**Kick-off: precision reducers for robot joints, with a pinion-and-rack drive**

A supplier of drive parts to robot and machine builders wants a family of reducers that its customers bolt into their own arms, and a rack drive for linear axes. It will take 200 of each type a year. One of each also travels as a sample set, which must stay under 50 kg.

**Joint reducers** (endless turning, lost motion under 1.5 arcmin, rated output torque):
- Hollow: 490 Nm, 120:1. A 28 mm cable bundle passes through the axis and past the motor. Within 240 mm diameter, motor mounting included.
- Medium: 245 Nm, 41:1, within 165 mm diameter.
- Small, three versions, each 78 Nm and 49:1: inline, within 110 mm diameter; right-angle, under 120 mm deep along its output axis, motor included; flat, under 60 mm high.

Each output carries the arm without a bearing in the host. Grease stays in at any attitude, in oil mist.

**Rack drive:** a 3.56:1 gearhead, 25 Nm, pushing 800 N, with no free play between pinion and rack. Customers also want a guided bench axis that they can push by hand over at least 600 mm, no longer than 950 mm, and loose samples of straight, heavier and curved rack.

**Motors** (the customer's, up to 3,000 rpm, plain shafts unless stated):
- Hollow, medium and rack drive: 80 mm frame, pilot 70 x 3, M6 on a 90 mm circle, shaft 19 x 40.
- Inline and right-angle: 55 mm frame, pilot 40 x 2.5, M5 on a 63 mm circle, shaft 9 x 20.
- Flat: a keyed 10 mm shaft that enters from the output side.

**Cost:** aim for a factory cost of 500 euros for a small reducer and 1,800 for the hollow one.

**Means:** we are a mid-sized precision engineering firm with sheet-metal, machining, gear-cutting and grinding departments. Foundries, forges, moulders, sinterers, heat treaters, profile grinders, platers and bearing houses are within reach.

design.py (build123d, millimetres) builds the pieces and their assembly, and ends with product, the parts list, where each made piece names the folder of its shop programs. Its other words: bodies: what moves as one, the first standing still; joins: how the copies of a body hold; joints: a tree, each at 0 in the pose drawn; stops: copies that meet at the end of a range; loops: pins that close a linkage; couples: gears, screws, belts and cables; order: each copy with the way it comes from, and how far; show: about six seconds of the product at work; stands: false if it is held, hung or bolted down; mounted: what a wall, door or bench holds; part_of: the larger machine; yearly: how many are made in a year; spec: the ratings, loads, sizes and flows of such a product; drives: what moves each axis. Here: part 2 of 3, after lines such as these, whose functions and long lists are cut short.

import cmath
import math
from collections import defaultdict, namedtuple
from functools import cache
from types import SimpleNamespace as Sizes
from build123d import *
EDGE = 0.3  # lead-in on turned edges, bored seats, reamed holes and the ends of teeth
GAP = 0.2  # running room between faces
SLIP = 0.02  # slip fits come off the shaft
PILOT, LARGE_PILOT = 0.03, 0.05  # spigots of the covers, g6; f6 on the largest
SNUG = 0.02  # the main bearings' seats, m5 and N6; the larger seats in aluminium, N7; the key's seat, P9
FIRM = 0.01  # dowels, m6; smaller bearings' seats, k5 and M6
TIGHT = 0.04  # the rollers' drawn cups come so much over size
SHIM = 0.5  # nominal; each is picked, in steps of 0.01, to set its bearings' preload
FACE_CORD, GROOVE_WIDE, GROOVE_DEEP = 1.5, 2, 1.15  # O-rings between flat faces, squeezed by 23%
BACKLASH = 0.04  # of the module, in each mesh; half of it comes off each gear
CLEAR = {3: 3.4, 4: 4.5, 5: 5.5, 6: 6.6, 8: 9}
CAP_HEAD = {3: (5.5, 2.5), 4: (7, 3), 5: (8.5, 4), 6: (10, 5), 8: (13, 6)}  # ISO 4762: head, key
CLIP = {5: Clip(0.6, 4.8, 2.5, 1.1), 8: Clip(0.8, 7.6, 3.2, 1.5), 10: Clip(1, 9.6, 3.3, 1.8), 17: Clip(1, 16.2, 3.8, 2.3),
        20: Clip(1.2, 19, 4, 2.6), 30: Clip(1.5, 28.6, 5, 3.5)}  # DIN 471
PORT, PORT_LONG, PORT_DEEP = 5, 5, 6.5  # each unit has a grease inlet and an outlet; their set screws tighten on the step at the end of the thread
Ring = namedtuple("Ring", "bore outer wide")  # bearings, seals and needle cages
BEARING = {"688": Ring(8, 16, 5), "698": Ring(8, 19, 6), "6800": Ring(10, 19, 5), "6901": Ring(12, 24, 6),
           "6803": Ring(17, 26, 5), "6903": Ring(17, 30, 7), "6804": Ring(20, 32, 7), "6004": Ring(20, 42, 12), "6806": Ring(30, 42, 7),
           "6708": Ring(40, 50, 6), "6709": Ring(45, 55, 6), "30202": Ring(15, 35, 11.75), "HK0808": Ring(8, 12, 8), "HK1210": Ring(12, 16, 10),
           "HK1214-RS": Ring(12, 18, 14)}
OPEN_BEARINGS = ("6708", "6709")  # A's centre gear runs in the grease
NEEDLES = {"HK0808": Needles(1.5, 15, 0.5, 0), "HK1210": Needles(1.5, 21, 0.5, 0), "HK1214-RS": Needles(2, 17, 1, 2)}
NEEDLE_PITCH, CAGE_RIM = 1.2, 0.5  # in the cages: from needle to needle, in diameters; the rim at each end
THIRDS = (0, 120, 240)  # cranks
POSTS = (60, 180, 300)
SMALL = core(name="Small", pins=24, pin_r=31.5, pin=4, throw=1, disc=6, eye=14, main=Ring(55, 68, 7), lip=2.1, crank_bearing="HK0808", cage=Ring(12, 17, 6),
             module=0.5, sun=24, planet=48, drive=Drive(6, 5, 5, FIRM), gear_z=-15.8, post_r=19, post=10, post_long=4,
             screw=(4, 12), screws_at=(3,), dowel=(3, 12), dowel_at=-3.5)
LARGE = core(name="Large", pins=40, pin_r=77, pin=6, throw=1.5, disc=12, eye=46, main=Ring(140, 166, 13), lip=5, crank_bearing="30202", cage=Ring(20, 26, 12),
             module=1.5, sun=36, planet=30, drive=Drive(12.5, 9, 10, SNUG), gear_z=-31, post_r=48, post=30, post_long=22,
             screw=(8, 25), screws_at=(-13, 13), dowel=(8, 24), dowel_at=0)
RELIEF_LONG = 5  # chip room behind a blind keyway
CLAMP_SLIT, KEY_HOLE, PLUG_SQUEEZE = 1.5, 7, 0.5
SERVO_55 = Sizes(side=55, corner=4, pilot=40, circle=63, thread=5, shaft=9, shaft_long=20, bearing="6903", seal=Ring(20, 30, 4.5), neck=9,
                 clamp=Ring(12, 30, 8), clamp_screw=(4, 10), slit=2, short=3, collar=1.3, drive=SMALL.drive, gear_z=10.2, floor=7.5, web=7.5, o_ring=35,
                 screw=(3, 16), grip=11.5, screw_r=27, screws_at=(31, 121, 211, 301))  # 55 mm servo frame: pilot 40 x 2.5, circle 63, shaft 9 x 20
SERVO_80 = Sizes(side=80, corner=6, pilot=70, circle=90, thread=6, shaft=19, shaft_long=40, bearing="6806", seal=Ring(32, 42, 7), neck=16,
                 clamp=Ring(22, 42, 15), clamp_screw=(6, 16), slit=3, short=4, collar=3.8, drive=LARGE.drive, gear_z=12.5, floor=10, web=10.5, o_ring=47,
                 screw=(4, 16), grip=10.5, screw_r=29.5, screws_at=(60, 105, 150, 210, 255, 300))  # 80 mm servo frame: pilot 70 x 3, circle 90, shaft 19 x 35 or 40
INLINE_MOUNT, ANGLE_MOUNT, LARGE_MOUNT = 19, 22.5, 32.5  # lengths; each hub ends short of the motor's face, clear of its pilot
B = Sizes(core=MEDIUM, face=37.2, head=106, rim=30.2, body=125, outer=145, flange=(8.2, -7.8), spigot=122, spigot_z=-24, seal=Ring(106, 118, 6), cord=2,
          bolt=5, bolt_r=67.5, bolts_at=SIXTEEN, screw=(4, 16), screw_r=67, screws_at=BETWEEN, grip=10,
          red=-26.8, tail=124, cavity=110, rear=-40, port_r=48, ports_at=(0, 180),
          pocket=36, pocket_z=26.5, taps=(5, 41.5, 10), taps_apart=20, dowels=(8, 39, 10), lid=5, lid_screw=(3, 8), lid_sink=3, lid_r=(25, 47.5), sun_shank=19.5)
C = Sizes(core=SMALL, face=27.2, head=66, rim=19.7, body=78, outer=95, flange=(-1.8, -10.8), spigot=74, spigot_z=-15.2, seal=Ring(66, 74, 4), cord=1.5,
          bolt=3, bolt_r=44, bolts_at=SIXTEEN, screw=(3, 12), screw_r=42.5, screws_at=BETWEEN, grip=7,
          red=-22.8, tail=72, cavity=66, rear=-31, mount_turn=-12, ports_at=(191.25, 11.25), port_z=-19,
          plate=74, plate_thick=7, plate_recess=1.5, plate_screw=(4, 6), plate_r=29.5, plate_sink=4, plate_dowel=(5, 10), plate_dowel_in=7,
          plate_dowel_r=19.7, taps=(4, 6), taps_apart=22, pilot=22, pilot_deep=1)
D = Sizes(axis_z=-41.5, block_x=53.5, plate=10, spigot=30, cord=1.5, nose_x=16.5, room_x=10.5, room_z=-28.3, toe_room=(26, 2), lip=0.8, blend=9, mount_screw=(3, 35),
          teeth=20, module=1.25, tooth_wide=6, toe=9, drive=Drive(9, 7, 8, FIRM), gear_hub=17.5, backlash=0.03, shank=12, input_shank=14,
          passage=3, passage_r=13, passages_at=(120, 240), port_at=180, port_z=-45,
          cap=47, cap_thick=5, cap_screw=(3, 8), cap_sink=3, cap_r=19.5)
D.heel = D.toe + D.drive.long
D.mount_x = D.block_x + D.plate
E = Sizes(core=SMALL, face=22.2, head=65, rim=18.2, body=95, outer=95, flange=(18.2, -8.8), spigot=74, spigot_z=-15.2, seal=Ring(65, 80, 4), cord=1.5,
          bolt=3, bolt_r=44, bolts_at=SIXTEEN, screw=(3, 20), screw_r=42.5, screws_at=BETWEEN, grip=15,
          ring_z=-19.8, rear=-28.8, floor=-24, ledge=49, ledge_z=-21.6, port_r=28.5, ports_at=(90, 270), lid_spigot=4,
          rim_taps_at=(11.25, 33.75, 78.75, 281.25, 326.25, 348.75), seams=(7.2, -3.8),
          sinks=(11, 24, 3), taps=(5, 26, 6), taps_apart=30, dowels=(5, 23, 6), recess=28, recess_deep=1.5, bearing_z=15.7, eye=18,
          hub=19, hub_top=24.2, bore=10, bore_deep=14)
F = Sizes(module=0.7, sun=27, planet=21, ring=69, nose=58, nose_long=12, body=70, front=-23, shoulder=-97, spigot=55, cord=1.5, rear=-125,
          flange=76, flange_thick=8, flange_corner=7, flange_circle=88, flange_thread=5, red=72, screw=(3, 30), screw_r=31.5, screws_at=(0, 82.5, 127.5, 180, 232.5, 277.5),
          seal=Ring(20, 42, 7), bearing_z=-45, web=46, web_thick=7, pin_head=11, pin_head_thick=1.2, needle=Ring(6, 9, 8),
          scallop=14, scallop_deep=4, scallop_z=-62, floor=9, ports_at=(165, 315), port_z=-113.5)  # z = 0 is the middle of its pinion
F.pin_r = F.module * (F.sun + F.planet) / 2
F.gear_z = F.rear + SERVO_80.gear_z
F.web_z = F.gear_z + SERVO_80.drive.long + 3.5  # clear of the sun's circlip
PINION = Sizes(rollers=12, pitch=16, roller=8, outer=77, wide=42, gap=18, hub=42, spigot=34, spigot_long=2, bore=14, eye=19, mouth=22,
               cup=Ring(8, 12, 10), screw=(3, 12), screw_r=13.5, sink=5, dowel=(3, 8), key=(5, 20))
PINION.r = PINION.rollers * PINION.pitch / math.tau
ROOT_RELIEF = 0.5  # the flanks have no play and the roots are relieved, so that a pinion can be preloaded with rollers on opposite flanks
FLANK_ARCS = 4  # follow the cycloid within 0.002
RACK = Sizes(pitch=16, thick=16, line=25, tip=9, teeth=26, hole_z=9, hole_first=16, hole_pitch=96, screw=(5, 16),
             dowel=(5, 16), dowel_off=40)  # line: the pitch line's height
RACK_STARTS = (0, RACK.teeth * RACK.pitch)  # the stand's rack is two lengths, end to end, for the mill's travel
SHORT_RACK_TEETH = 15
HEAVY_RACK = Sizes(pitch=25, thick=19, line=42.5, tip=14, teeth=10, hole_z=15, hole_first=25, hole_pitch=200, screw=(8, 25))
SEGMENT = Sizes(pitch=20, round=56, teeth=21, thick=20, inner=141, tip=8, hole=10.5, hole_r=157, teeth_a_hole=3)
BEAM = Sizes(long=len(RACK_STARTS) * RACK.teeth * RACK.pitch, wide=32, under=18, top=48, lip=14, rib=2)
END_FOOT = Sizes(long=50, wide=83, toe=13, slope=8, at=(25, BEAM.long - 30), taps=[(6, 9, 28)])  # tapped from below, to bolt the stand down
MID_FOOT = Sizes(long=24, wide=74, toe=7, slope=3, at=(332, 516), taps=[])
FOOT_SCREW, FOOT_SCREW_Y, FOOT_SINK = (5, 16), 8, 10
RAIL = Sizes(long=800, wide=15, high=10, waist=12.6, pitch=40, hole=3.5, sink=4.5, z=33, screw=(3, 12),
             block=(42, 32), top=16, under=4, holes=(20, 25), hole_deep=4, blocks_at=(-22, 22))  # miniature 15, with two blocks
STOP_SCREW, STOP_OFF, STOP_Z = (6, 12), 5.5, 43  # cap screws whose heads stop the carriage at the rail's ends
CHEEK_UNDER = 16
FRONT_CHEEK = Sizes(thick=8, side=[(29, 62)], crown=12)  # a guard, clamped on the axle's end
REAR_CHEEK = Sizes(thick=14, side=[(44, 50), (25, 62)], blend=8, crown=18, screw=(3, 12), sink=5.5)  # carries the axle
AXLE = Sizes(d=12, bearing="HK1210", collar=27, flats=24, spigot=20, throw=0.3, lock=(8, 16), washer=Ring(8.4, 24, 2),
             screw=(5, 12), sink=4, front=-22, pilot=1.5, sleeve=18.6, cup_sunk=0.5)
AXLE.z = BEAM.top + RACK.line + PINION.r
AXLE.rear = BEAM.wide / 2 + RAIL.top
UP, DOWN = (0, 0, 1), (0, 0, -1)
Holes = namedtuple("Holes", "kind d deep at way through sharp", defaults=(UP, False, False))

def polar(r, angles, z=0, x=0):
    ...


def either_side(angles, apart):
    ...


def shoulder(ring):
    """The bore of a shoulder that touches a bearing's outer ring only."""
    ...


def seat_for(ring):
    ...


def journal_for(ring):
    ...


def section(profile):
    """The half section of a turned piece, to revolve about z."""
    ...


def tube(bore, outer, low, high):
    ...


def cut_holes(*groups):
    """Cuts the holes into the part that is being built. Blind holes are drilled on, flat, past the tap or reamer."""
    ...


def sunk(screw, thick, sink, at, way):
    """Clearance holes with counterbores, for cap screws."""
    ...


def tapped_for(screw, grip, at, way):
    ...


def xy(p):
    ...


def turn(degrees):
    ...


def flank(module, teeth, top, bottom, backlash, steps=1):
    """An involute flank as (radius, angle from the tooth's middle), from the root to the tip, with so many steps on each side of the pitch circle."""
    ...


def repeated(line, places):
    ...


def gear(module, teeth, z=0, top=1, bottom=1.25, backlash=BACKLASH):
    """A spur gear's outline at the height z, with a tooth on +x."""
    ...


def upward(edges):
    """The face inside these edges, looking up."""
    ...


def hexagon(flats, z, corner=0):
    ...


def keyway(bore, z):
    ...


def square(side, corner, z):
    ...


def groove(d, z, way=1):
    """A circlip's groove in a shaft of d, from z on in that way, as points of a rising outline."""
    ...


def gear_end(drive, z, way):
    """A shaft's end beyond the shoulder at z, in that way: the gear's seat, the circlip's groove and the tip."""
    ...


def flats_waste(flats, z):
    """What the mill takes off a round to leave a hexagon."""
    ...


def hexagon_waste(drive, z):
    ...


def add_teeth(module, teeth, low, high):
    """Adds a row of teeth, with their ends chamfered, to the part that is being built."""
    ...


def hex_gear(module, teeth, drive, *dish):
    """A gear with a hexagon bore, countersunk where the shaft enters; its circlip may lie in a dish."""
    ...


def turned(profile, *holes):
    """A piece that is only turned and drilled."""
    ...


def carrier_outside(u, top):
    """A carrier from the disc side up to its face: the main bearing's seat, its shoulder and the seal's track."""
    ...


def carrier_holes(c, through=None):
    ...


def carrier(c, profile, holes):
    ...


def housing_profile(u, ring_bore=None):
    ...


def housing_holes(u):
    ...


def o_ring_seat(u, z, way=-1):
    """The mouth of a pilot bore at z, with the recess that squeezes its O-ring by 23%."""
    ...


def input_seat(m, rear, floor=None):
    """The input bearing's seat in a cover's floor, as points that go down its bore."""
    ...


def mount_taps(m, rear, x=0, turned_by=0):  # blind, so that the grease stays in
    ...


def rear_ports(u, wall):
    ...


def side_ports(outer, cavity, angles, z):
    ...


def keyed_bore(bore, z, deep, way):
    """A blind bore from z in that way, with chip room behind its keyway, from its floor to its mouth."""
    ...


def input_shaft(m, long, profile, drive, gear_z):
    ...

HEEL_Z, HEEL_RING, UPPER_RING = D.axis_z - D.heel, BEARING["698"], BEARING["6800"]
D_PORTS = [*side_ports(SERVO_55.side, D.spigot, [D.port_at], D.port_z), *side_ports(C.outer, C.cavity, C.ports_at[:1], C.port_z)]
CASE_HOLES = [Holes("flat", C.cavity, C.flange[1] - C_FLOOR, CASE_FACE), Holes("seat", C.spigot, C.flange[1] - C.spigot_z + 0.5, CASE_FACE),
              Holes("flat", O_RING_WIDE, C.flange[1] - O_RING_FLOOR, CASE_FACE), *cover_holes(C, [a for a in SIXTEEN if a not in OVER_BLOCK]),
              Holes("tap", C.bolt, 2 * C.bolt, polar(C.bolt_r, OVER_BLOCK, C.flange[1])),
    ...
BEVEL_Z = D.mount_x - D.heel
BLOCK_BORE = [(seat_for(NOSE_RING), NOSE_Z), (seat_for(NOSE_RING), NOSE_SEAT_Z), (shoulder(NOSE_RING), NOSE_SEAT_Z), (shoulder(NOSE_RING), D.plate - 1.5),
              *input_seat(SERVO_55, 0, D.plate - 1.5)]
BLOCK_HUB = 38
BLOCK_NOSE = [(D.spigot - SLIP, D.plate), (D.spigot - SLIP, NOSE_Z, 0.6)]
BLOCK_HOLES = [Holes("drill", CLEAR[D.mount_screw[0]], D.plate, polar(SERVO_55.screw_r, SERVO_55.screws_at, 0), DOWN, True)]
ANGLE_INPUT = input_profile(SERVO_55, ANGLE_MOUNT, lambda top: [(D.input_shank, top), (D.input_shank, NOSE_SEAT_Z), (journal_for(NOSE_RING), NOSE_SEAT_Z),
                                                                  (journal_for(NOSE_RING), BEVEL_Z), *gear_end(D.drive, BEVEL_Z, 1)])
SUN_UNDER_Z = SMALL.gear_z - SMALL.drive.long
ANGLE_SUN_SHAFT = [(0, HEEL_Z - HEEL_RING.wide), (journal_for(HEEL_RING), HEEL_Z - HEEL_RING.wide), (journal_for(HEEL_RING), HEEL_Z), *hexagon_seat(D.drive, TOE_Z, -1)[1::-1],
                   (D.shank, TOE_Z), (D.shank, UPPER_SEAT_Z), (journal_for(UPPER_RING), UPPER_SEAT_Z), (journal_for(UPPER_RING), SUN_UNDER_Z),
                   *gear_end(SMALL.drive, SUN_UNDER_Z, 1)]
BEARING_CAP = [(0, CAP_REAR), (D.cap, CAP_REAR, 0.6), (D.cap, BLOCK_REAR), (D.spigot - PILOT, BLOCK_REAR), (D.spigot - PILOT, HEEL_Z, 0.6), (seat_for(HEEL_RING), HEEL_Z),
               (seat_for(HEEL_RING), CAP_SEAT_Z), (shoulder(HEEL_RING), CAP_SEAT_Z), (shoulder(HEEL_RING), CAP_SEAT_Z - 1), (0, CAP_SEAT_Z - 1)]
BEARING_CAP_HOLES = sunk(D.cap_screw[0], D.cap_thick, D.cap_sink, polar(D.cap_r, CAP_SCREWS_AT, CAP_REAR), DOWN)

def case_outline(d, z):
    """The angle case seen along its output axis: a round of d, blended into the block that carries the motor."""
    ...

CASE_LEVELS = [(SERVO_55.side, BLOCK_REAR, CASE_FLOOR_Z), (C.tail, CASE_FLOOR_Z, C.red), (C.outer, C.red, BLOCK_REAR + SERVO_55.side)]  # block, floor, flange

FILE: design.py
@cache
def make_angle_case():
    with BuildPart() as case:
        for d, low, high in CASE_LEVELS:
            extrude(case_outline(d, low), high - low)
        with BuildSketch(Plane.XY.offset(C.red)):
            Circle(C.outer / 2)
        extrude(amount=C.flange[1] - C.red)
        cut_holes(*CASE_HOLES, *D_PORTS)
    return case.part


@cache
def make_bearing_cap():
    return turned(BEARING_CAP, *BEARING_CAP_HOLES)


@cache
def make_bearing_block():
    with BuildPart() as block:
        extrude(square(SERVO_55.side, SERVO_55.corner, 0), D.plate)
        cut_holes(Holes("flat", BLOCK_HUB - 2, D.plate, [(0, 0, D.plate)]), *BLOCK_HOLES)
        revolve(section([(BLOCK_HUB, 0, 0), (BLOCK_HUB, D.plate, 0), *BLOCK_NOSE, *BLOCK_BORE]), Axis.Z)
    return block.part


@cache
def make_angle_input_shaft():
    return input_shaft(SERVO_55, ANGLE_MOUNT, ANGLE_INPUT, D.drive, BEVEL_Z)


@cache
def make_angle_sun_shaft():
    with BuildPart() as shaft:
        revolve(section(ANGLE_SUN_SHAFT), Axis.Z)
        for drive, z in ((SMALL.drive, SUN_UNDER_Z), (D.drive, HEEL_Z)):
            extrude(hexagon_waste(drive, z), drive.long, mode=Mode.SUBTRACT)
    return shaft.part


# ================================================================ E, the drum reducer
HUB_RING, TAIL_RING = BEARING["6803"], BEARING["688"]
E_RECESS_Z = E.face - E.recess_deep
E_CARRIER = [(E.eye, SMALL.face, 0), *carrier_outside(E, E.face), (E.recess, E.face), (E.recess, E_RECESS_Z), (seat_for(HUB_RING), E_RECESS_Z), (seat_for(HUB_RING), E.bearing_z),
             (shoulder(HUB_RING), E.bearing_z), (shoulder(HUB_RING), E.bearing_z - 0.5), (E.eye, E.bearing_z - 0.5)]
E_CARRIER_HOLES = [*carrier_holes(SMALL), Holes("flat", E.sinks[0], E.sinks[2], polar(E.sinks[1], THIRDS, E.face)),
                   Holes("tap", E.taps[0], E.taps[2], polar(E.taps[1], either_side(THIRDS, E.taps_apart), E.face)),
                   Holes("ream", E.dowels[0], E.dowels[2], polar(E.dowels[1], POSTS, E.face))]
HUB_UNDER = E.bearing_z + HUB_RING.wide
HUB_END = E.hub_top - E.bore_deep - 2
TAIL_TOP = SMALL.rear + TAIL_RING.wide
DRUM_SHAFT = [*gear_end(SMALL.drive, SMALL.gear_z, -1), (journal_for(TAIL_RING), SMALL.gear_z, 0.1), (journal_for(TAIL_RING), TAIL_TOP), (10, TAIL_TOP), (10, HUB_END),
              (journal_for(HUB_RING), HUB_END), (journal_for(HUB_RING), HUB_UNDER), (E.hub, HUB_UNDER), (E.hub, E.hub_top, 0.5),
              *keyed_bore(E.bore, E.hub_top, E.bore_deep, -1)[::-1]]
BASE_RING = [*o_ring_seat(E, E.ring_z, 1)[::-1], (E.outer, E.ring_z, 0.5), (E.outer, E.flange[1], 0.4), *o_ring_seat(E, E.flange[1])]
BASE_RING_HOLES = [Holes("drill", CLEAR[E.bolt], E.flange[1] - E.ring_z, polar(E.bolt_r, E.bolts_at, E.ring_z) + polar(E.screw_r, E.screws_at, E.ring_z), DOWN, True)]
LID_TOP = E.ring_z + E.lid_spigot
BASE_LID = [(0, E.rear), (E.outer, E.rear, 0.6), (E.outer, E.ring_z, 0.5), (E.spigot - PILOT, E.ring_z), (E.spigot - PILOT, LID_TOP, 0.6), (C.cavity, LID_TOP),
            (C.cavity, E.ledge_z), (E.ledge, E.ledge_z), (E.ledge, E.floor), (0, E.floor)]
E_PORTS = rear_ports(E, E.ledge_z - E.rear)
BASE_LID_HOLES = [Holes("drill", CLEAR[E.bolt], E.ring_z - E.rear, polar(E.bolt_r, E.bolts_at, E.rear), DOWN, True),
                  *sunk(E.screw[0], E.ring_z - E.rear, E.flange[1] - E.rear - E.grip, polar(E.screw_r, E.screws_at, E.rear), DOWN)]


@cache
def make_drum_housing():
    return turned(housing_profile(E), *housing_holes(E))


@cache
def make_drum_output_flange():
    return carrier(SMALL, E_CARRIER, E_CARRIER_HOLES)


@cache
def make_drum_input_shaft():
    with BuildPart() as shaft:
        revolve(section(DRUM_SHAFT), Axis.Z)
        extrude(keyway(E.bore, E.hub_top), RELIEF_LONG - E.bore_deep, mode=Mode.SUBTRACT)
        extrude(hexagon_waste(SMALL.drive, SMALL.gear_z), -SMALL.drive.long, mode=Mode.SUBTRACT)
    return shaft.part


@cache
def make_base_ring():
    return turned(BASE_RING, *BASE_RING_HOLES)


@cache
def make_base_lid():
    return turned(BASE_LID, *BASE_LID_HOLES, *E_PORTS)


# ================================================================ F, the planetary gearhead
OUT_RING = BEARING["6004"]
RING_TOP = F.gear_z + SERVO_80.drive.long + 1
RING_UNDER = F.gear_z - 1
RING_TIP = F.module * (F.ring - 1.8)
RING_RELIEF = F.module * (F.ring + 3) + 0.5
INNER_SEAT_Z = F.web_z + F.web_thick + 1  # the rear output bearing stands on it
INNER_SEAT_TOP = INNER_SEAT_Z + OUT_RING.wide
GEARHEAD_BODY = [(RING_TIP, RING_UNDER, 0), (F.spigot - PILOT, RING_UNDER, 0.5), (F.spigot - PILOT, F.shoulder), (F.body, F.shoulder, 0.5), (F.body, F.front - F.nose_long - 6, 0),
                 (F.nose, F.front - F.nose_long, 0), (F.nose, F.front, 1), (seat_for(OUT_RING), F.front), (seat_for(OUT_RING), F.bearing_z), (shoulder(OUT_RING), F.bearing_z),
                 (shoulder(OUT_RING), INNER_SEAT_TOP), (seat_for(OUT_RING), INNER_SEAT_TOP), (seat_for(OUT_RING), INNER_SEAT_Z), (RING_TIP, INNER_SEAT_Z), (RING_TIP, RING_TOP + 4, 0),
                 (RING_RELIEF, RING_TOP + 4), (RING_RELIEF, RING_TOP), (RING_TIP, RING_TOP, 0)]
F_SINK = 4
GEARHEAD_BODY_HOLES = [tapped_for(F.screw, F.shoulder - F.rear - F_SINK, polar(F.screw_r, F.screws_at, F.shoulder), DOWN)]
SCALLOPS = [Holes("flat", F.scallop, F.scallop_deep, polar(F.body / 2, [a], F.scallop_z), polar(1, [a])[0]) for a in range(0, 360, 90)]  # for a pin spanner
GEARHEAD_CASE = [(F.red, F.rear, 1), (F.red, F.shoulder, 0), *o_ring_seat(F, F.shoulder), (F.spigot, F.rear + F.floor), *input_seat(SERVO_80, F.rear, F.floor)]
GEARHEAD_CASE_HOLES = [*sunk(F.screw[0], F.shoulder - F.rear, F_SINK, polar(F.screw_r, F.screws_at, F.rear), DOWN), mount_taps(SERVO_80, F.rear),
                       Holes("tap", F.flange_thread, F.flange_thick, polar(F.flange_circle / 2, range(45, 360, 90), F.shoulder), UP, True)]  # bolted from the host's side
F_PORTS = side_ports(F.red, F.spigot, F.ports_at, F.port_z)
HUB_TOP = PINION.gap / 2 + PINION.spigot_long
OUTPUT_CLIP_Z = F.bearing_z + OUT_RING.wide
GEARHEAD_SHAFT = [(0, F.web_z), (F.web, F.web_z), (F.web, INNER_SEAT_Z - 1), (OUT_RING.bore + 5, INNER_SEAT_Z - 1), (OUT_RING.bore + 5, INNER_SEAT_Z), (journal_for(OUT_RING), INNER_SEAT_Z),
                  (journal_for(OUT_RING), OUTPUT_CLIP_Z, 0), *groove(OUT_RING.bore, OUTPUT_CLIP_Z)[1:], (OUT_RING.bore, -PINION.wide / 2, 0.8),
                  (PINION.bore - SLIP, -PINION.wide / 2), (PINION.bore - SLIP, HUB_TOP - 0.5, 0.5), (0, HUB_TOP - 0.5)]
END_SCREW, END_WASHER = (6, 12), Ring(6.4, 18, 1.6)
GEARHEAD_SHAFT_HOLES = [Holes("ream", F.needle.bore - SNUG, F.web_thick, polar(F.pin_r, THIRDS, F.web_z), DOWN, True),
                        tapped_for(END_SCREW, END_WASHER.wide + 0.5, [(0, 0, HUB_TOP - 0.5)], UP)]
KEY_Z = -8
KEY_FLOOR = PINION.bore / 2 - 3  # DIN 6885: 3 deep for a key of 5
PLANET_PIN = [(0, F.gear_z - GAP - F.pin_head_thick), (F.pin_head, F.gear_z - GAP - F.pin_head_thick), (F.pin_head, F.gear_z - GAP), (F.needle.bore, F.gear_z - GAP),
              (F.needle.bore, F.web_z + F.web_thick), (0, F.web_z + F.web_thick)]
PLANET_WIDE = SERVO_80.drive.long
PLANET_SPACER = Ring(F.needle.bore + 0.1, F.pin_head, F.web_z - F.gear_z - PLANET_WIDE - GAP)  # with the pin's head, it keeps planet and cage under the teeth


def ring_gaps(z):
    return gear(F.module, F.ring, z, top=1.25, bottom=0.95, backlash=-BACKLASH)


@cache
def make_gearhead_body():
    with BuildPart() as body:
        revolve(section(GEARHEAD_BODY), Axis.Z)
        extrude(ring_gaps(RING_UNDER), RING_TOP - RING_UNDER, mode=Mode.SUBTRACT)
        cut_holes(*GEARHEAD_BODY_HOLES, *SCALLOPS)
    return body.part


def gearhead_flange(z):
    with BuildSketch(Plane.XY.offset(z)) as flange:
        RectangleRounded(F.flange, F.flange, F.flange_corner)
    return flange.sketch


@cache
def make_gearhead_case():
    with BuildPart() as case:
        extrude(gearhead_flange(F.shoulder), -F.flange_thick)
        cut_holes(Holes("flat", F.red - 4, F.flange_thick, [(0, 0, F.shoulder)]))
        revolve(section(GEARHEAD_CASE), Axis.Z)
        cut_holes(*GEARHEAD_CASE_HOLES, *F_PORTS)
    return case.part


def key_seat(under=0):
    with BuildSketch(Plane.YZ.offset(KEY_FLOOR)) as slot, Locations((0, KEY_Z)):
        SlotOverall(PINION.key[1], PINION.key[0] - under, rotation=90)
    return slot.sketch


@cache
def make_gearhead_shaft():
    with BuildPart() as shaft:
        revolve(section(GEARHEAD_SHAFT), Axis.Z)
        extrude(key_seat(SNUG), PINION.key[0], mode=Mode.SUBTRACT)
        cut_holes(*GEARHEAD_SHAFT_HOLES)
    return shaft.part


@cache
def make_gearhead_sun():
    return hex_gear(F.module, F.sun, SERVO_80.drive)


@cache
def make_gearhead_planet():
    with BuildPart() as planet:
        add_teeth(F.module, F.planet, 0, PLANET_WIDE)
        cut_holes(*[Holes("seat", F.needle.outer, PLANET_WIDE, [(0, 0, z)], way, True) for z, way in ((0, DOWN), (PLANET_WIDE, UP))])
    return planet.part


@cache
def make_planet_pin():
    return turned(PLANET_PIN)


# ================================================================ roller pinion; z = 0 lies between its plates
ROLLERS_AT = [360 * k / PINION.rollers for k in range(PINION.rollers)]
PINION_SCREWS_AT = range(30, 360, 60)
PINION_GRIP = PINION.wide / 2 - PINION.sink - HUB_TOP
HUB_OUTSIDE = [(PINION.outer, -PINION.wide / 2, 0.8), (PINION.outer, -PINION.gap / 2, 0.5), (PINION.hub, -PINION.gap / 2), (PINION.hub, PINION.gap / 2),
               (PINION.spigot - SLIP, PINION.gap / 2), (PINION.spigot - SLIP, HUB_TOP)]
PINION_HUB = [(PINION.bore, -PINION.wide / 2), *HUB_OUTSIDE, (PINION.bore, HUB_TOP)]
IDLER_CUP = BEARING[AXLE.bearing]
IDLER_SEAT, IDLER_SHOULDER = IDLER_CUP.outer - SNUG, IDLER_CUP.outer - 1.5  # R6, for drawn cups in light metal
IDLER_FLOORS = (AXLE.cup_sunk + IDLER_CUP.wide - PINION.wide / 2, HUB_TOP - AXLE.cup_sunk - IDLER_CUP.wide)
IDLER_HUB = [(IDLER_SEAT, -PINION.wide / 2), *HUB_OUTSIDE, (IDLER_SEAT, HUB_TOP), (IDLER_SEAT, IDLER_FLOORS[1]), (IDLER_SHOULDER, IDLER_FLOORS[1]),
             (IDLER_SHOULDER, IDLER_FLOORS[0]), (IDLER_SEAT, IDLER_FLOORS[0])]
PINION_PLATE = [(PINION.eye, HUB_TOP), (PINION.spigot, HUB_TOP), (PINION.spigot, PINION.gap / 2), (PINION.outer, PINION.gap / 2, 0.5), (PINION.outer, PINION.wide / 2, 0.8),
                (PINION.mouth, PINION.wide / 2), (PINION.mouth, PINION.wide / 2 - PINION.sink), (PINION.eye, PINION.wide / 2 - PINION.sink)]
PLATE_THICK = (PINION.wide - PINION.gap) / 2
PINION_HUB_HOLES = [Holes("ream", PINION.cup.outer, PLATE_THICK, polar(PINION.r, ROLLERS_AT, -PINION.wide / 2), DOWN, True),
                    tapped_for(PINION.screw, PINION_GRIP, polar(PINION.screw_r, PINION_SCREWS_AT, HUB_TOP), UP),
                    Holes("ream", PINION.dowel[0] - FIRM, PINION.dowel[1] / 2, polar(PINION.screw_r, [180], HUB_TOP))]
PINION_PLATE_HOLES = [Holes("ream", PINION.cup.outer, PLATE_THICK, polar(PINION.r, ROLLERS_AT, PINION.wide / 2), UP, True),
                      Holes("ream", PINION.dowel[0] + SLIP, PINION.dowel[1] / 2 + 1, polar(PINION.screw_r, [180], HUB_TOP), DOWN),
                      *sunk(PINION.screw[0], PINION.wide / 2 - HUB_TOP, PINION.sink, polar(PINION.screw_r, PINION_SCREWS_AT, PINION.wide / 2), UP)]


@cache
def make_pinion_hub():
    with BuildPart() as hub:
        revolve(section(PINION_HUB), Axis.Z)
        extrude(keyway(PINION.bore, HUB_TOP), -HUB_TOP - PINION.wide / 2, mode=Mode.SUBTRACT)
        cut_holes(*PINION_HUB_HOLES)
    return hub.part


@cache
def make_idler_hub():  # the stand's pinion runs on needle cups
    return turned(IDLER_HUB, *PINION_HUB_HOLES)


@cache
def make_pinion_plate():
    return turned(PINION_PLATE, *PINION_PLATE_HOLES)


# ================================================================ racks
def roller_flank(pitch, tip, ring_r=None):
    """Points (along, up) of the flank that a pinion's roller leaves, from the pitch line to the tip: a cycloid less the roller's radius."""
    r, roller = PINION.rollers * pitch / math.tau, pitch * PINION.roller / PINION.pitch / 2

    def point(t):
        p = complex(r * (t - math.sin(t)), r * (1 - math.cos(t))) + roller * cmath.rect(1, -t / 2)
        if ring_r:  # the pinion rolls round a ring
            p = (p - r * t + 1j * ring_r) * cmath.rect(1, -r * t / ring_r)
            p = complex(ring_r * (math.pi / 2 - cmath.phase(p)), abs(p) - ring_r)
        return p

    def reaching(up):
        low, high = 0.1, 1.3
        while high - low > 1e-9:
            middle = (low + high) / 2
            low, high = (middle, high) if point(middle).imag < up else (low, middle)
        return low

    first, last = reaching(0), reaching(tip)
    return [point(first + (last - first) * k / (2 * FLANK_ARCS)) for k in range(2 * FLANK_ARCS + 1)]


def rack_tooth(pitch, tip, place, ring_r=None):
    """One tooth, from the middle of a gap to the middle of the next, and where it starts; place turns (along, up) into a point."""
    side, centre = roller_flank(pitch, tip, ring_r), -1j * ROOT_RELIEF
    root = [centre + abs(side[0] - centre) * turn(a) for a in (-90, -45)]
    rise, fall = ([place(x + way * p.real, p.imag) for p in root + side] for x, way in ((0, 1), (pitch, -1)))
    with BuildLine() as tooth:
        for points in (rise, fall):
            for k in range(0, len(points) - 1, 2):
                ThreePointArc(*points[k:k + 3])
        Line(rise[-1], fall[-1])
    return tooth, rise[0]


def rack_outline(r, teeth):
    tooth, first = rack_tooth(r.pitch, r.tip, lambda along, up: (along, r.line + up))
    with BuildLine() as back:
        Polyline((teeth * r.pitch, first[1]), (teeth * r.pitch, 0), (0, 0), first)
    return upward(repeated(tooth, [Pos(k * r.pitch, 0) for k in range(teeth)]) + back.edges())


def rack_holes_x(r, teeth):
    return range(r.hole_first, teeth * r.pitch - 10, r.hole_pitch)


def rack_holes(r, teeth):
    return sunk(r.screw[0], r.thick, r.screw[0] + 2, [(x, r.hole_z, r.thick) for x in rack_holes_x(r, teeth)], UP)


def rack(r, teeth, *more_holes):
    with BuildPart() as bar:
        extrude(rack_outline(r, teeth), r.thick, dir=UP)
        cut_holes(*rack_holes(r, teeth), *more_holes)
    return bar.part


RACK_DOWELS_X = (RACK.dowel_off, RACK.teeth * RACK.pitch - RACK.dowel_off)  # they keep the pitch across the joint
RACK_DOWEL_HOLES = Holes("ream", RACK.dowel[0] + SLIP, RACK.dowel[1] / 2 + 0.5, [(x, RACK.hole_z, 0) for x in RACK_DOWELS_X], DOWN)


@cache
def make_long_rack():
    return rack(RACK, RACK.teeth, RACK_DOWEL_HOLES)


@cache
def make_short_rack():
    return rack(RACK, SHORT_RACK_TEETH)


@cache
def make_heavy_rack():
    return rack(HEAVY_RACK, HEAVY_RACK.teeth)


SEGMENT_R = SEGMENT.round * SEGMENT.pitch / math.tau
SEGMENT_STEP = 360 / SEGMENT.round
SEGMENT_HOLES = [Holes("drill", SEGMENT.hole, SEGMENT.thick, polar(SEGMENT.hole_r, [-SEGMENT_STEP * (k + SEGMENT.teeth_a_hole / 2)
                 for k in range(0, SEGMENT.teeth, SEGMENT.teeth_a_hole)], SEGMENT.thick), UP, True)]


def segment_outline():
    span = SEGMENT.teeth * SEGMENT_STEP
    tooth, first = rack_tooth(SEGMENT.pitch, SEGMENT.tip, lambda along, up: xy(cmath.rect(SEGMENT_R + up, -along / SEGMENT_R)), SEGMENT_R)
    with BuildLine() as back:
        inside = CenterArc((0, 0), SEGMENT.inner, -span, span)
        Line(xy(complex(*first) * turn(-span)), inside @ 0)
        Line(inside @ 1, first)
    return upward(repeated(tooth, [Rot(0, 0, -k * SEGMENT_STEP) for k in range(SEGMENT.teeth)]) + back.edges())


@cache
def make_curved_rack():
    with BuildPart() as segment:
        extrude(segment_outline(), SEGMENT.thick, dir=UP)
        cut_holes(*SEGMENT_HOLES)
    return segment.part


# ================================================================ the rack's stand; x runs along it, z = 0 is the table
BACK = (0, 1, 0)
RAIL_X = (BEAM.long - RAIL.long) / 2
RAIL_HOLES_X = range(RAIL.pitch // 2, RAIL.long, RAIL.pitch)
STOPS_X = (RAIL_X - STOP_OFF, RAIL_X + RAIL.long + STOP_OFF)
FEET_X = END_FOOT.at + MID_FOOT.at
BEAM_HOLES = [Holes("tap", RACK.screw[0], BEAM.wide / 2 - RACK.thick / 2,
                    [(start + x, BEAM.wide / 2, BEAM.top + RACK.hole_z) for start in RACK_STARTS for x in rack_holes_x(RACK, RACK.teeth)], BACK, True),
              tapped_for(RAIL.screw, RAIL.high - RAIL.sink, [(RAIL_X + x, BEAM.wide / 2, RAIL.z) for x in RAIL_HOLES_X], BACK),
              tapped_for(STOP_SCREW, 0, [(x, BEAM.wide / 2, STOP_Z) for x in STOPS_X], BACK),
              tapped_for(FOOT_SCREW, BEAM.under - FOOT_SINK, [(x, side * FOOT_SCREW_Y, BEAM.under) for x in FEET_X for side in (-1, 1)], DOWN),
              Holes("ream", RACK.dowel[0] - FIRM, BEAM.wide / 2 - RACK.thick / 2,
                    [(start + x, BEAM.wide / 2, BEAM.top + RACK.hole_z) for start in RACK_STARTS for x in RACK_DOWELS_X], BACK, True)]
RIB_TOP = RAIL.z - RAIL.wide / 2


@cache
def make_beam():
    with BuildPart() as beam:
        with BuildSketch(Plane.YZ):
            with Locations((0, BEAM.under)):
                Rectangle(BEAM.wide, BEAM.top - BEAM.under, align=(Align.CENTER, Align.MIN))
            with Locations((RACK.thick / 2, BEAM.top)):  # the lip that the rack is bolted to
                Rectangle((BEAM.wide - RACK.thick) / 2, BEAM.lip, align=(Align.MIN, Align.MIN))
            with Locations((BEAM.wide / 2, BEAM.under)):  # the shoulder that sets the rail parallel to the rack
                Rectangle(BEAM.rib, RIB_TOP - BEAM.under, align=(Align.MIN, Align.MIN))
        extrude(amount=BEAM.long)
        cut_holes(*BEAM_HOLES)
    return beam.part


def foot_outline(f):
    half = [(f.wide / 2, 0), (f.wide / 2, f.toe - f.slope), (f.wide / 2 - f.slope, f.toe), (BEAM.wide / 2, f.toe), (BEAM.wide / 2, BEAM.under)]
    with BuildSketch(Plane.YZ.offset(-f.long / 2)) as side:
        Polygon(*half, *[(-y, z) for y, z in half[::-1]], align=None)
    return side.sketch


def foot_holes(f):
    return [*sunk(FOOT_SCREW[0], BEAM.under, FOOT_SINK, [(0, side * FOOT_SCREW_Y, 0) for side in (-1, 1)], DOWN),
            *[Holes("tap", d, deep, [(0, side * y, 0) for side in (-1, 1)], DOWN) for d, deep, y in f.taps]]


def foot(f):
    with BuildPart() as part:
        extrude(foot_outline(f), f.long)
        cut_holes(*foot_holes(f))
    return part.part


@cache
def make_end_foot():
    return foot(END_FOOT)


@cache
def make_middle_foot():
    return foot(MID_FOOT)


BLOCK_HOLES_AT = [(i * RAIL.holes[0] / 2, j * RAIL.holes[1] / 2) for i in (-1, 1) for j in (-1, 1)]
AXLE_FRONT, AXLE_END = AXLE.front - AXLE.pilot, AXLE.rear + REAR_CHEEK.thick - 0.5
COLLAR_Z = PINION.wide / 2 + GAP
FRONT_CHEEK_HOLES = [Holes("seat", AXLE.d + SLIP, AXLE.pilot, [(0, AXLE.z, 0)], DOWN), *sunk(AXLE.screw[0], FRONT_CHEEK.thick, AXLE.sink, [(0, AXLE.z, FRONT_CHEEK.thick)], UP)]
REAR_CHEEK_HOLES = [Holes("seat", AXLE.spigot, REAR_CHEEK.thick, [(-AXLE.throw, AXLE.z, 0)], DOWN, True),  # its x runs against the beam's
                    *sunk(REAR_CHEEK.screw[0], REAR_CHEEK.thick, REAR_CHEEK.sink,
                          [(at + x, RAIL.z + y, REAR_CHEEK.thick) for at in RAIL.blocks_at for x, y in BLOCK_HOLES_AT], UP)]
AXLE_TRACK = [(0, AXLE_FRONT), (AXLE.d, AXLE_FRONT), (AXLE.d, COLLAR_Z), (AXLE.collar, COLLAR_Z), (AXLE.collar, AXLE.rear)]
AXLE_SPIGOT = [(0, AXLE.rear), (AXLE.spigot - SLIP, AXLE.rear, 0), (AXLE.spigot - SLIP, AXLE_END), (0, AXLE_END)]
AXLE_HOLES = [tapped_for(AXLE.screw, FRONT_CHEEK.thick - AXLE.sink - AXLE.pilot, [(0, 0, AXLE_FRONT)], DOWN),
              tapped_for(AXLE.lock, AXLE.washer.wide + 0.5, [(AXLE.throw, 0, AXLE_END)], UP)]


def cheek_outline(c):
    side = [(c.side[0][0], CHEEK_UNDER), *c.side]
    with BuildSketch() as flat:
        with BuildLine():
            crown = CenterArc((0, AXLE.z), c.crown, 20, 140)
            Polyline(crown @ 1, *[(-x, z) for x, z in side[::-1]], *side, crown @ 0)
        make_face()
        if c is REAR_CHEEK:
            fillet([v for v in flat.vertices() if abs(v.Y - c.side[-1][1]) < 0.01], c.blend)
    return flat.sketch


def cheek(c, holes):
    with BuildPart() as plate:
        extrude(cheek_outline(c), c.thick, dir=UP)
        cut_holes(*holes)
    return plate.part


@cache
def make_rear_cheek():
    return cheek(REAR_CHEEK, REAR_CHEEK_HOLES)


@cache
def make_front_cheek():
    return cheek(FRONT_CHEEK, FRONT_CHEEK_HOLES)


@cache
def make_axle():
    with BuildPart() as axle:
        revolve(section([*AXLE_TRACK, (0, AXLE.rear)]), Axis.Z)
        extrude(flats_waste(AXLE.flats, COLLAR_Z), AXLE.rear - COLLAR_Z, mode=Mode.SUBTRACT)
        revolve(Pos(AXLE.throw, 0) * section(AXLE_SPIGOT), Axis((AXLE.throw, 0, 0), UP))
        cut_holes(*AXLE_HOLES)
    return axle.part


# ================================================================ bought parts
@cache
def make_cap_screw(d, long):
    head, key = CAP_HEAD[d]
    with BuildPart() as screw:
        revolve(section([(0, -long), (d, -long, 0.12 * d), (d, 0), (head, 0, 0), (head, d, 0.1 * d), (0, d)]), Axis.Z)
        extrude(hexagon(key, d), -0.55 * d, mode=Mode.SUBTRACT)
    return screw.part


@cache
def make_set_screw(d, long):
    with BuildPart() as screw:
        revolve(section(tube(0, d, -long, 0)), Axis.Z)
        extrude(hexagon(d / 2, 0), -long / 2, mode=Mode.SUBTRACT)
    return screw.part


@cache
def make_ring(bore, outer, wide, edge=EDGE):  # pins, rollers, washers, shims and sleeves
    return turned([(*p, edge) for p in tube(bore, outer, 0, wide)])


@cache
def make_hole_plug():
    shank, head = KEY_HOLE + PLUG_SQUEEZE, KEY_HOLE + 2
    return turned([(0, -4), (shank, -4, 0.5), (shank, 0), (head, 0, 0), (head, 1), (0, 1)])


@cache
def make_clamp_collar(ring, screw_d, arm, seat):  # its slit lies on +y, and its screw goes in from -x
    with BuildPart() as collar:
        revolve(section(tube(ring.bore, ring.outer, -ring.wide / 2, ring.wide / 2)), Axis.Z)
        Box(CLAMP_SLIT, ring.outer, 2 * ring.wide, align=(Align.CENTER, Align.MIN, Align.CENTER), mode=Mode.SUBTRACT)
        cut_holes(Holes("flat", CAP_HEAD[screw_d][0] + 0.3, ring.outer / 2 - seat, [(-ring.outer / 2, arm, 0)], (-1, 0, 0)),
                  Holes("drill", CLEAR[screw_d], seat, [(-seat, arm, 0)], (-1, 0, 0), True), Holes("tap", screw_d, ring.outer / 2, [(0, arm, 0)], (-1, 0, 0), True))
    return collar.part


@cache
def make_o_ring(bore, cord):
    with BuildPart() as ring:
        Torus((bore + cord) / 2, cord / 2)
    return ring.part


@cache
def make_circlip(d):
    clip = CLIP[d]
    inner, gap = clip.groove / 2, 0.6 * clip.lug
    with BuildPart() as ring:
        with BuildSketch():
            with Locations((0, 0.2 * clip.back)):
                Circle(inner + 0.8 * clip.back)
            Rectangle(gap + 1.8 * clip.lug, inner + 2 * clip.lug, align=(Align.CENTER, Align.MAX))
            Circle(inner + clip.lug, mode=Mode.INTERSECT)
            Circle(inner, mode=Mode.SUBTRACT)
            Rectangle(gap, inner + 2 * clip.lug, align=(Align.CENTER, Align.MAX), mode=Mode.SUBTRACT)
            with PolarLocations(inner + 0.55 * clip.lug, 1, -90 - math.degrees(0.75 * clip.lug / (inner + 0.55 * clip.lug))) as eye:
                Circle(0.22 * clip.lug, mode=Mode.SUBTRACT)
            with Locations((-eye.locations[0].position.X, eye.locations[0].position.Y)):
                Circle(0.22 * clip.lug, mode=Mode.SUBTRACT)
        extrude(amount=clip.thick)
    return ring.part


@cache
def make_seal(ring):  # closed side up; drawn as fitted: free, its lip is smaller than the shaft and its rim larger than the bore
    shape = [(0.78, 0), (1, 0), (1, 1), (0.2, 1), (0, 0.3), (0.2, 0.08), (0.38, 0.12), (0.4, 0.72), (0.78, 0.72)]
    return turned([(ring.bore + a * (ring.outer - ring.bore), b * ring.wide, 0) for a, b in shape])


def across(ring, part):
    return ring.bore + part * (ring.outer - ring.bore)


@cache
def make_ball_inner(ring):
    return turned(tube(ring.bore, across(ring, 0.32), 0, ring.wide))


@cache
def make_ball_outer(ring):
    lip, land, w = across(ring, 0.32) + 0.06, across(ring, 0.74), ring.wide
    return turned([(lip, 0.4, 0), (land, 0.4), (land, 0, 0), (ring.outer, 0), (ring.outer, w), (land, w, 0), (land, w - 0.4), (lip, w - 0.4, 0)])


# Taper roller bearing 30202, to its data sheet
TAPER_BORE = 15  # bore
TAPER_OD = 35  # outside diameter
TAPER_T = 11.75  # width in all, back to back
TAPER_B = 11  # width of the inner ring
TAPER_CW = 10  # width of the outer ring
TAPER_RI = 0.6  # inner ring: corner radius at the back, smallest
TAPER_RO = 0.6  # outer ring: corner radius at the back, smallest
TAPER_ROLLER = 4.7  # roller diameter, middle
TAPER_N = 14  # rollers
TAPER_ANGLE = 13.134  # outer raceway from the axis
TAPER_LEAN = 11.067  # roller axis from the shaft's axis
TAPER_APEX = -57.987  # height where the cones meet
TAPER_S = 65.118  # from there to the roller's middle


@cache
def make_taper_outer_ring():
    slope = math.tan(math.radians(TAPER_ANGLE))
    with BuildPart() as ring:
        Cylinder(TAPER_OD / 2, TAPER_CW, align=(Align.CENTER, Align.CENTER, Align.MIN))
        fillet(ring.edges().filter_by(GeomType.CIRCLE).sort_by(Axis.Z)[0], TAPER_RO)
        Cone(0.04 - TAPER_APEX * slope, 0.04 + (TAPER_CW - TAPER_APEX) * slope, TAPER_CW, align=(Align.CENTER, Align.CENTER, Align.MIN), mode=Mode.SUBTRACT)
    return ring.part

@cache
def make_taper_inner_ring():
    half = math.radians(TAPER_ANGLE - TAPER_LEAN)  # the roller's own taper
    slope = math.tan(math.radians(TAPER_LEAN) - half)
    long = 0.68 * TAPER_B
    low, high = TAPER_T - 0.87 * TAPER_B, TAPER_T - 0.19 * TAPER_B  # the raceway lies between two ribs
    r_low, r_high = (low - TAPER_APEX) * slope + 0.05, (high - TAPER_APEX) * slope + 0.05
    cage = (TAPER_BORE + TAPER_OD) / 4 + 0.2 * TAPER_ROLLER
    flare = 0.41 * TAPER_B * math.tan(math.radians(TAPER_LEAN))
    with BuildPart() as ring:
        with Locations((0, 0, (low + high) / 2)):
            Cone(cage - flare, cage + flare, 0.82 * TAPER_B)
            Cone(cage - flare - 0.12 * TAPER_ROLLER, cage + flare - 0.12 * TAPER_ROLLER, 0.82 * TAPER_B, mode=Mode.SUBTRACT)
        with Locations(*[Rot(0, 0, 360 * k / TAPER_N) * Pos(0, 0, TAPER_APEX) * Rot(0, TAPER_LEAN, 0) * Pos(0, 0, TAPER_S) for k in range(TAPER_N)]):
            Cone((TAPER_S - long / 2) * math.tan(half), (TAPER_S + long / 2) * math.tan(half), long)
        with BuildSketch(Plane.XZ):
            Polygon((TAPER_BORE / 2, TAPER_T - TAPER_B), (r_low + 0.12 * TAPER_ROLLER, TAPER_T - TAPER_B), (r_low + 0.12 * TAPER_ROLLER, low), (r_low, low), (r_high, high),
                    (r_high + 0.35 * TAPER_ROLLER, high), (r_high + 0.35 * TAPER_ROLLER, TAPER_T), (TAPER_BORE / 2, TAPER_T), align=None)
        revolve(axis=Axis.Z)
        fillet(ring.edges().filter_by(GeomType.CIRCLE).group_by(Axis.Z)[-1].sort_by(SortBy.RADIUS)[0], TAPER_RI)
    return ring.part


@cache
def make_needle_cup(code):  # a drawn cup, as it is once pressed in; a seal, if it has one, is at the top
    ring, n = BEARING[code], NEEDLES[code]
    long = ring.wide - n.seal
    with BuildPart() as cup:
        with Locations((0, 0, n.seal / 2)):
            Cylinder(ring.outer / 2, ring.wide)
        fillet(cup.edges().filter_by(GeomType.CIRCLE), 0.8 * n.wall)
        Cylinder(ring.outer / 2 - n.wall, long - 2 * n.wall, mode=Mode.SUBTRACT)
        Cylinder(ring.bore / 2 + 0.2 * n.d, long, mode=Mode.SUBTRACT)
        if n.seal:
            Cylinder(ring.bore / 2, 2 * ring.wide, mode=Mode.SUBTRACT)
    return Pos(0, 0, long / 2) * cup.part


@cache
def make_needles(code):
    ring, n = BEARING[code], NEEDLES[code]
    middle, room = (ring.bore + n.d) / 2, ring.wide - n.seal - 2 * n.wall
    with BuildPart() as needles:
        Cylinder(middle + 0.25 * n.d, room - 0.2)
        Cylinder(middle - 0.2 * n.d, room, mode=Mode.SUBTRACT)
        with PolarLocations(middle, n.count):
            Cylinder(n.d / 2, room - 0.4 * n.d - 0.6)
    return Pos(0, 0, n.wall + room / 2) * needles.part


def raceway(ring, profile, balls):
    """A ring of an open ball bearing; the inner one is drawn with its balls."""
    middle, ball = across(ring, 0.5) / 2, (ring.outer - ring.bore) * 0.145
    with BuildPart() as race:
        revolve(section(profile), Axis.Z)
        with Locations((0, 0, ring.wide / 2)):
            if balls:
                with PolarLocations(middle, int(middle / ball * 1.9)):
                    Sphere(ball)
            else:
                Torus(middle, ball + 0.03, mode=Mode.SUBTRACT)
    return race.part


@cache
def make_open_inner(ring):
    return raceway(ring, tube(ring.bore, across(ring, 0.3), 0, ring.wide), True)


@cache
def make_open_outer(ring):
    return raceway(ring, tube(across(ring, 0.68), ring.outer, 0, ring.wide), False)


@cache
def make_needle_cage(ring):
    middle, needle = across(ring, 0.5) / 2, (ring.outer - ring.bore) / 4
    with BuildPart() as cage:
        revolve(section([(d, z, 0) for d, z in tube(across(ring, 0.2), across(ring, 0.8), -ring.wide / 2, ring.wide / 2)]), Axis.Z)
        with PolarLocations(middle, int(math.pi * middle / needle / NEEDLE_PITCH)):
            Cylinder(needle, ring.wide - 2 * CAGE_RIM)
    return cage.part


@cache
def make_roller_cup(ring):
    return turned([(0, 0), (ring.outer + TIGHT, 0, 0.6), (ring.outer + TIGHT, ring.wide), (ring.bore + FIRM, ring.wide, 0), (ring.bore + FIRM, 0.8), (0, 0.8)])


@cache
def make_key():
    with BuildPart() as key:
        extrude(key_seat(), PINION.key[0])
    return key.part


@cache
def make_mitre_gear():  # its cone's apex is the origin; a gap lies on +x
    cone = D.module * D.teeth / math.sqrt(2)
    toe = 1 - D.tooth_wide / cone

    def point(scale, high):
        return scale * D.module * (D.teeth / 2 + high / math.sqrt(2)) * 2, scale * D.module * (D.teeth / 2 - high / math.sqrt(2))

    back = point(1, -1.7)
    boss = across(HEEL_RING, 0.3)  # bears on an inner ring only
    blank = [(0, D.toe), (toe * back[0], D.toe), point(toe, 1), point(1, 1), back, (D.gear_hub, back[1]), (D.gear_hub, D.heel - 0.4), (boss, D.heel - 0.4), (boss, D.heel), (0, D.heel)]
    spur = D.teeth * math.sqrt(2)
    side = [xy(1j * (cmath.rect(r, a - math.pi / spur) - cone)) for r, a in flank(D.module, spur, 1.2, 1.25, D.backlash, 3)]
    ends = []
    for scale in (toe - 0.05, 1.05):
        with BuildSketch(Plane(origin=(scale * cone / math.sqrt(2), 0, scale * cone / math.sqrt(2)), x_dir=(0, 1, 0), z_dir=(-1, 0, -1))) as gap:
            Polygon(*[(scale * x, scale * y) for x, y in side], *[(-scale * x, scale * y) for x, y in side[::-1]], align=None)
        ends.append(gap.sketch)
    with BuildPart() as cutter:
        loft(ends, ruled=True)
    with BuildPart() as wheel:
        revolve(section([(*p, 0) for p in blank]), Axis.Z)
        with PolarLocations(0, D.teeth):
            add(cutter.part, mode=Mode.SUBTRACT)
        extrude(hexagon(D.drive.flats, 0), D.heel, mode=Mode.SUBTRACT)
    return wheel.part


def rail_section(play=0):
    half = [(RAIL.wide / 2, 0), (RAIL.wide / 2, 5.5), (RAIL.waist / 2, 6.7), (RAIL.waist / 2, 7.3), (RAIL.wide / 2, 8.5), (RAIL.wide / 2, RAIL.high + play)]
    with BuildSketch(Plane.YZ) as flat:
        Polygon(*[(y + play, z) for y, z in half], *[(-y - play, z) for y, z in half[::-1]], align=None)
    return flat.sketch


@cache
def make_rail():
    with BuildPart() as rail:
        extrude(rail_section(), RAIL.long)
        cut_holes(*sunk(RAIL.screw[0], RAIL.high, RAIL.sink, [(x, 0, RAIL.high) for x in RAIL_HOLES_X], UP))
    return rail.part


@cache
def make_rail_block():
    with BuildPart() as block:
        with Locations((0, 0, RAIL.under)):
            Box(*RAIL.block, RAIL.top - RAIL.under, align=(Align.CENTER, Align.CENTER, Align.MIN))
        extrude(rail_section(0.03), RAIL.block[0], both=True, mode=Mode.SUBTRACT)
        cut_holes(Holes("drill", REAR_CHEEK.screw[0], RAIL.hole_deep + 0.5, [(x, y, RAIL.top) for x, y in BLOCK_HOLES_AT]))
    return block.part


# ================================================================ layout: where each copy goes, in the order of assembly
places, pieces, body_of = defaultdict(list), {}, {}
bodies, joins, joints, loops, couples, stops, order, mounted = {"table": []}, [], [], [], [], [], [], []
TURNED_OVER = Rot(180, 0, 0)
BLACK, RED, BRIGHT, HARD, BLACK_ANODISED = "blackened steel", "#a82c16 anodised aluminium", "bright steel", "dark grey steel", "#1c1c1e anodised aluminium"
ORANGE = "#d2491e anodised aluminium"
ALLOY, CASED, BALL_STEEL, CARBON, LIGHT = "alloy steel 42CrMo4", "case-hardening steel 16MnCr5", "bearing steel 100Cr6", "steel C45", "aluminium 6061-T6"
Item = namedtuple("Item", "name make entry")


def made(name, material, finish):
    folder = name.lower().replace(" ", "_")
    return Item(name, globals()["make_" + folder], {"folder": folder, "material": material, "finish": finish})


def bought(name, sold_as, make, *sizes, material=BALL_STEEL, finish="ground steel", **more):
    return Item(name, lambda: make(*sizes), {"bought": sold_as, "material": material, "finish": finish, **more})


def size_of(ring):
    return " x ".join(f"{v:g}" for v in ring)


def screw(d, long):
    return bought(f"Screw M{d}x{long}", f"ISO4762 M{d}x{long}", make_cap_screw, d, long, material="bolt steel 23MnB4", finish=BLACK)


def dowel(d, long):
    return bought(f"Dowel {d}x{long}", f"hardened dowel pin ISO 8734 {d} x {long}", make_ring, 0, d + FIRM, long)


def circlip(d):
    return bought(f"Circlip {d}", f"shaft circlip DIN 471 {d} x {CLIP[d].thick:g}", make_circlip, d, material="spring steel", finish=BLACK, flexible=True)


def seal(ring, finish="black rubber"):
    slim = ", moulded to order" * (ring in (B.seal, C.seal, E.seal))
    return bought(f"Shaft seal {ring.bore}x{ring.outer}", f"rotary shaft seal {size_of(ring)}, FKM{slim}", make_seal, ring, material="rubber FKM", finish=finish)


def o_ring(bore, cord=FACE_CORD):
    return bought(f"O-ring {bore}", f"ORING {bore}x{cord:g}", make_o_ring, bore, cord, material="rubber FKM", finish="black rubber")


def shim(name, bore, outer):
    return bought(name, f"precision shim ring {bore:g} x {outer:g} x {SHIM:g}", make_ring, bore + 0.1, outer - 0.1, SHIM, 0, material="spring steel", finish=BRIGHT)


def bearing(code):
    """A bearing's outer and inner part."""
    ring, name = BEARING[code], f"Bearing {code}"
    if code in NEEDLES:
        sold_as = f"drawn cup needle bearing {code}, {size_of(ring)}"
        return bought(f"{name} cup", sold_as, make_needle_cup, code, finish=BRIGHT), bought(f"{name} needles", sold_as, make_needles, code, finish=BRIGHT)
    if code == LARGE.crank_bearing:
        sold_as = f"taper roller bearing {code}, {size_of(ring)}"
        return bought(f"{name} outer ring", sold_as, make_taper_outer_ring), bought(f"{name} inner ring", sold_as, make_taper_inner_ring)
    seals, outer, inner = (" open", make_open_outer, make_open_inner) if code in OPEN_BEARINGS else ("-2RS", make_ball_outer, make_ball_inner)
    sold_as = f"deep groove ball bearing {code}{seals}, {size_of(ring)}"
    return bought(f"{name} outer ring", sold_as, outer, ring), bought(f"{name} inner ring", sold_as, inner, ring)


def main_bearing(c):
    sold_as = f"thin section angular contact ball bearing {size_of(c.main)}"
    return (bought(f"{c.name} main bearing outer ring", sold_as, make_open_outer, c.main), bought(f"{c.name} main bearing inner ring", sold_as, make_open_inner, c.main))


GREASE_PLUG = bought("Grease plug", f"ISO4026 M{PORT}x{PORT_LONG}", make_set_screw, PORT, PORT_LONG, material="bolt steel 23MnB4", finish=BRIGHT)
KEY_HOLE_PLUG = bought("Key hole plug", f"push-in rubber plug for a hole of {KEY_HOLE}", make_hole_plug, material="rubber", finish="black rubber")
MITRE_GEAR = bought("Mitre gear", f"hardened and lapped bevel gear, module {D.module}, {D.teeth} teeth, 1:1, hexagon bore broached to order", make_mitre_gear,
                    material=CASED, finish=HARD)


def at_z(z, way=1, spin=0):
    """A place on the axis; with way = -1 the piece points down from it."""
    return Pos(0, 0, z) * Rot(0, 0, spin) * (TURNED_OVER if way < 0 else Pos())


def in_holes(h, lift=0):
    """The places of screws or pins in these holes; lift is above their mouths."""
    return [Location(Plane(origin=at, z_dir=h.way)) * Pos(0, 0, lift) for at in h.at]


def meshing(line, angle, teeth, own):
    """The turn of a gear of own teeth that meshes, in the direction line, with a gear of teeth that is turned by angle."""
    return line - (180 - (line + 180 - angle) * teeth) / own


class Build:
    """A unit, or a part of one that is built aside: a frame, and the steps that fill it."""

    def __init__(self, frame, steps=None):
        self.frame, self.steps = frame, [] if steps is None else steps

    def at(self, place):
        return Build(self.frame * place, self.steps)

    def aside(self):
        return Build(self.frame)

    def point(self, p=(0, 0, 0)):
        return tuple((self.frame * Pos(p)).position)

    def way(self, v=UP):
        return tuple(Vector(self.point(v)) - Vector(self.point()))

    def copy(self, item, body, place):
        pieces[item.name] = item
        places[item.name].append(self.frame * place)
        name = f"{item.name}-{len(places[item.name])}"
        bodies.setdefault(body, []).append(name)
        body_of[name] = body
        return name

    def step(self, names, way):
        self.steps.append({"put": names, "from": self.way(way), "travel": 160} if self.steps else {"put": names})

    def put(self, item, body, where=Pos(), way=UP, press=None):
        """Puts one copy, or one at each of a list of places; body may be a list too."""
        many = isinstance(where, list)
        names = [self.copy(item, body[k] if isinstance(body, list) else body, place) for k, place in enumerate(where if many else [where])]
        self.step(names, way)
        joins.extend([name, press, "press"] for name in names if press)
        return names if many else names[0]

    def put_bearing(self, rings, outer_body, inner_body, place, way):
        names = [self.copy(ring, body, place) for ring, body in zip(rings, (outer_body, inner_body))]
        self.step(names, way)
        return names

    def press_cup(self, code, body, place, way, holder):
        joins.append([self.put_bearing(bearing(code), body, body, place, way)[0], holder, "press"])

    def put_group(self, name, group, way):
        self.steps.append({"group": name, "steps": group.steps})
        self.steps.append({"put": ["@" + name], "from": self.way(way), "travel": 200})

    def hinge(self, name, on, moves, at=(0, 0, 0)):
        joints.append({"name": name, "type": "hinge", "on": on, "moves": moves, "at": self.point(at), "axis": self.way()})


def seat(rings, housing, shaft):
    joins.extend([[rings[0], housing, "press"], [rings[1], shaft, "press"]])


def couple(follows, drive, ratio, *between, **more):
    couples.append({"follows": follows, "drive": drive, "ratio": ratio, "between": between, **more})


def clip_on(b, d, body, z, way, shaft):
    joins.append([b.put(circlip(d), body, at_z(z, way), (0, 0, way)), shaft, "snap"])


def gear_on(b, item, body, drive, z, way, shaft):
    """Presses a gear on its hexagon, against the shoulder at z, and snaps the circlip in."""
    wheel = b.put(item, body, at_z(z, way), (0, 0, way), shaft)
    clip_on(b, drive.tip, body, z + way * drive.long, way, shaft)
    return wheel


def put_cord(b, u, z, way=-1):
    """The O-ring round a spigot, in the recess that goes from z in that way."""
    b.put(o_ring(u.spigot, u.cord), "table", at_z(z + way * 0.7 * u.cord), DOWN)


def put_plugs(b, ports):
    for thread in ports[1::2]:
        b.put(GREASE_PLUG, "table", in_holes(thread, -EDGE), thread.way)


def needle_cage(name, ring):
    return bought(name, f"needle roller and cage assembly K {size_of(ring)}, close-packed and graded, to order", make_needle_cage, ring)


def set_down(tag, b):
    order.extend([{"group": tag, "steps": b.steps}, {"put": ["@" + tag], "from": UP, "travel": 300}])
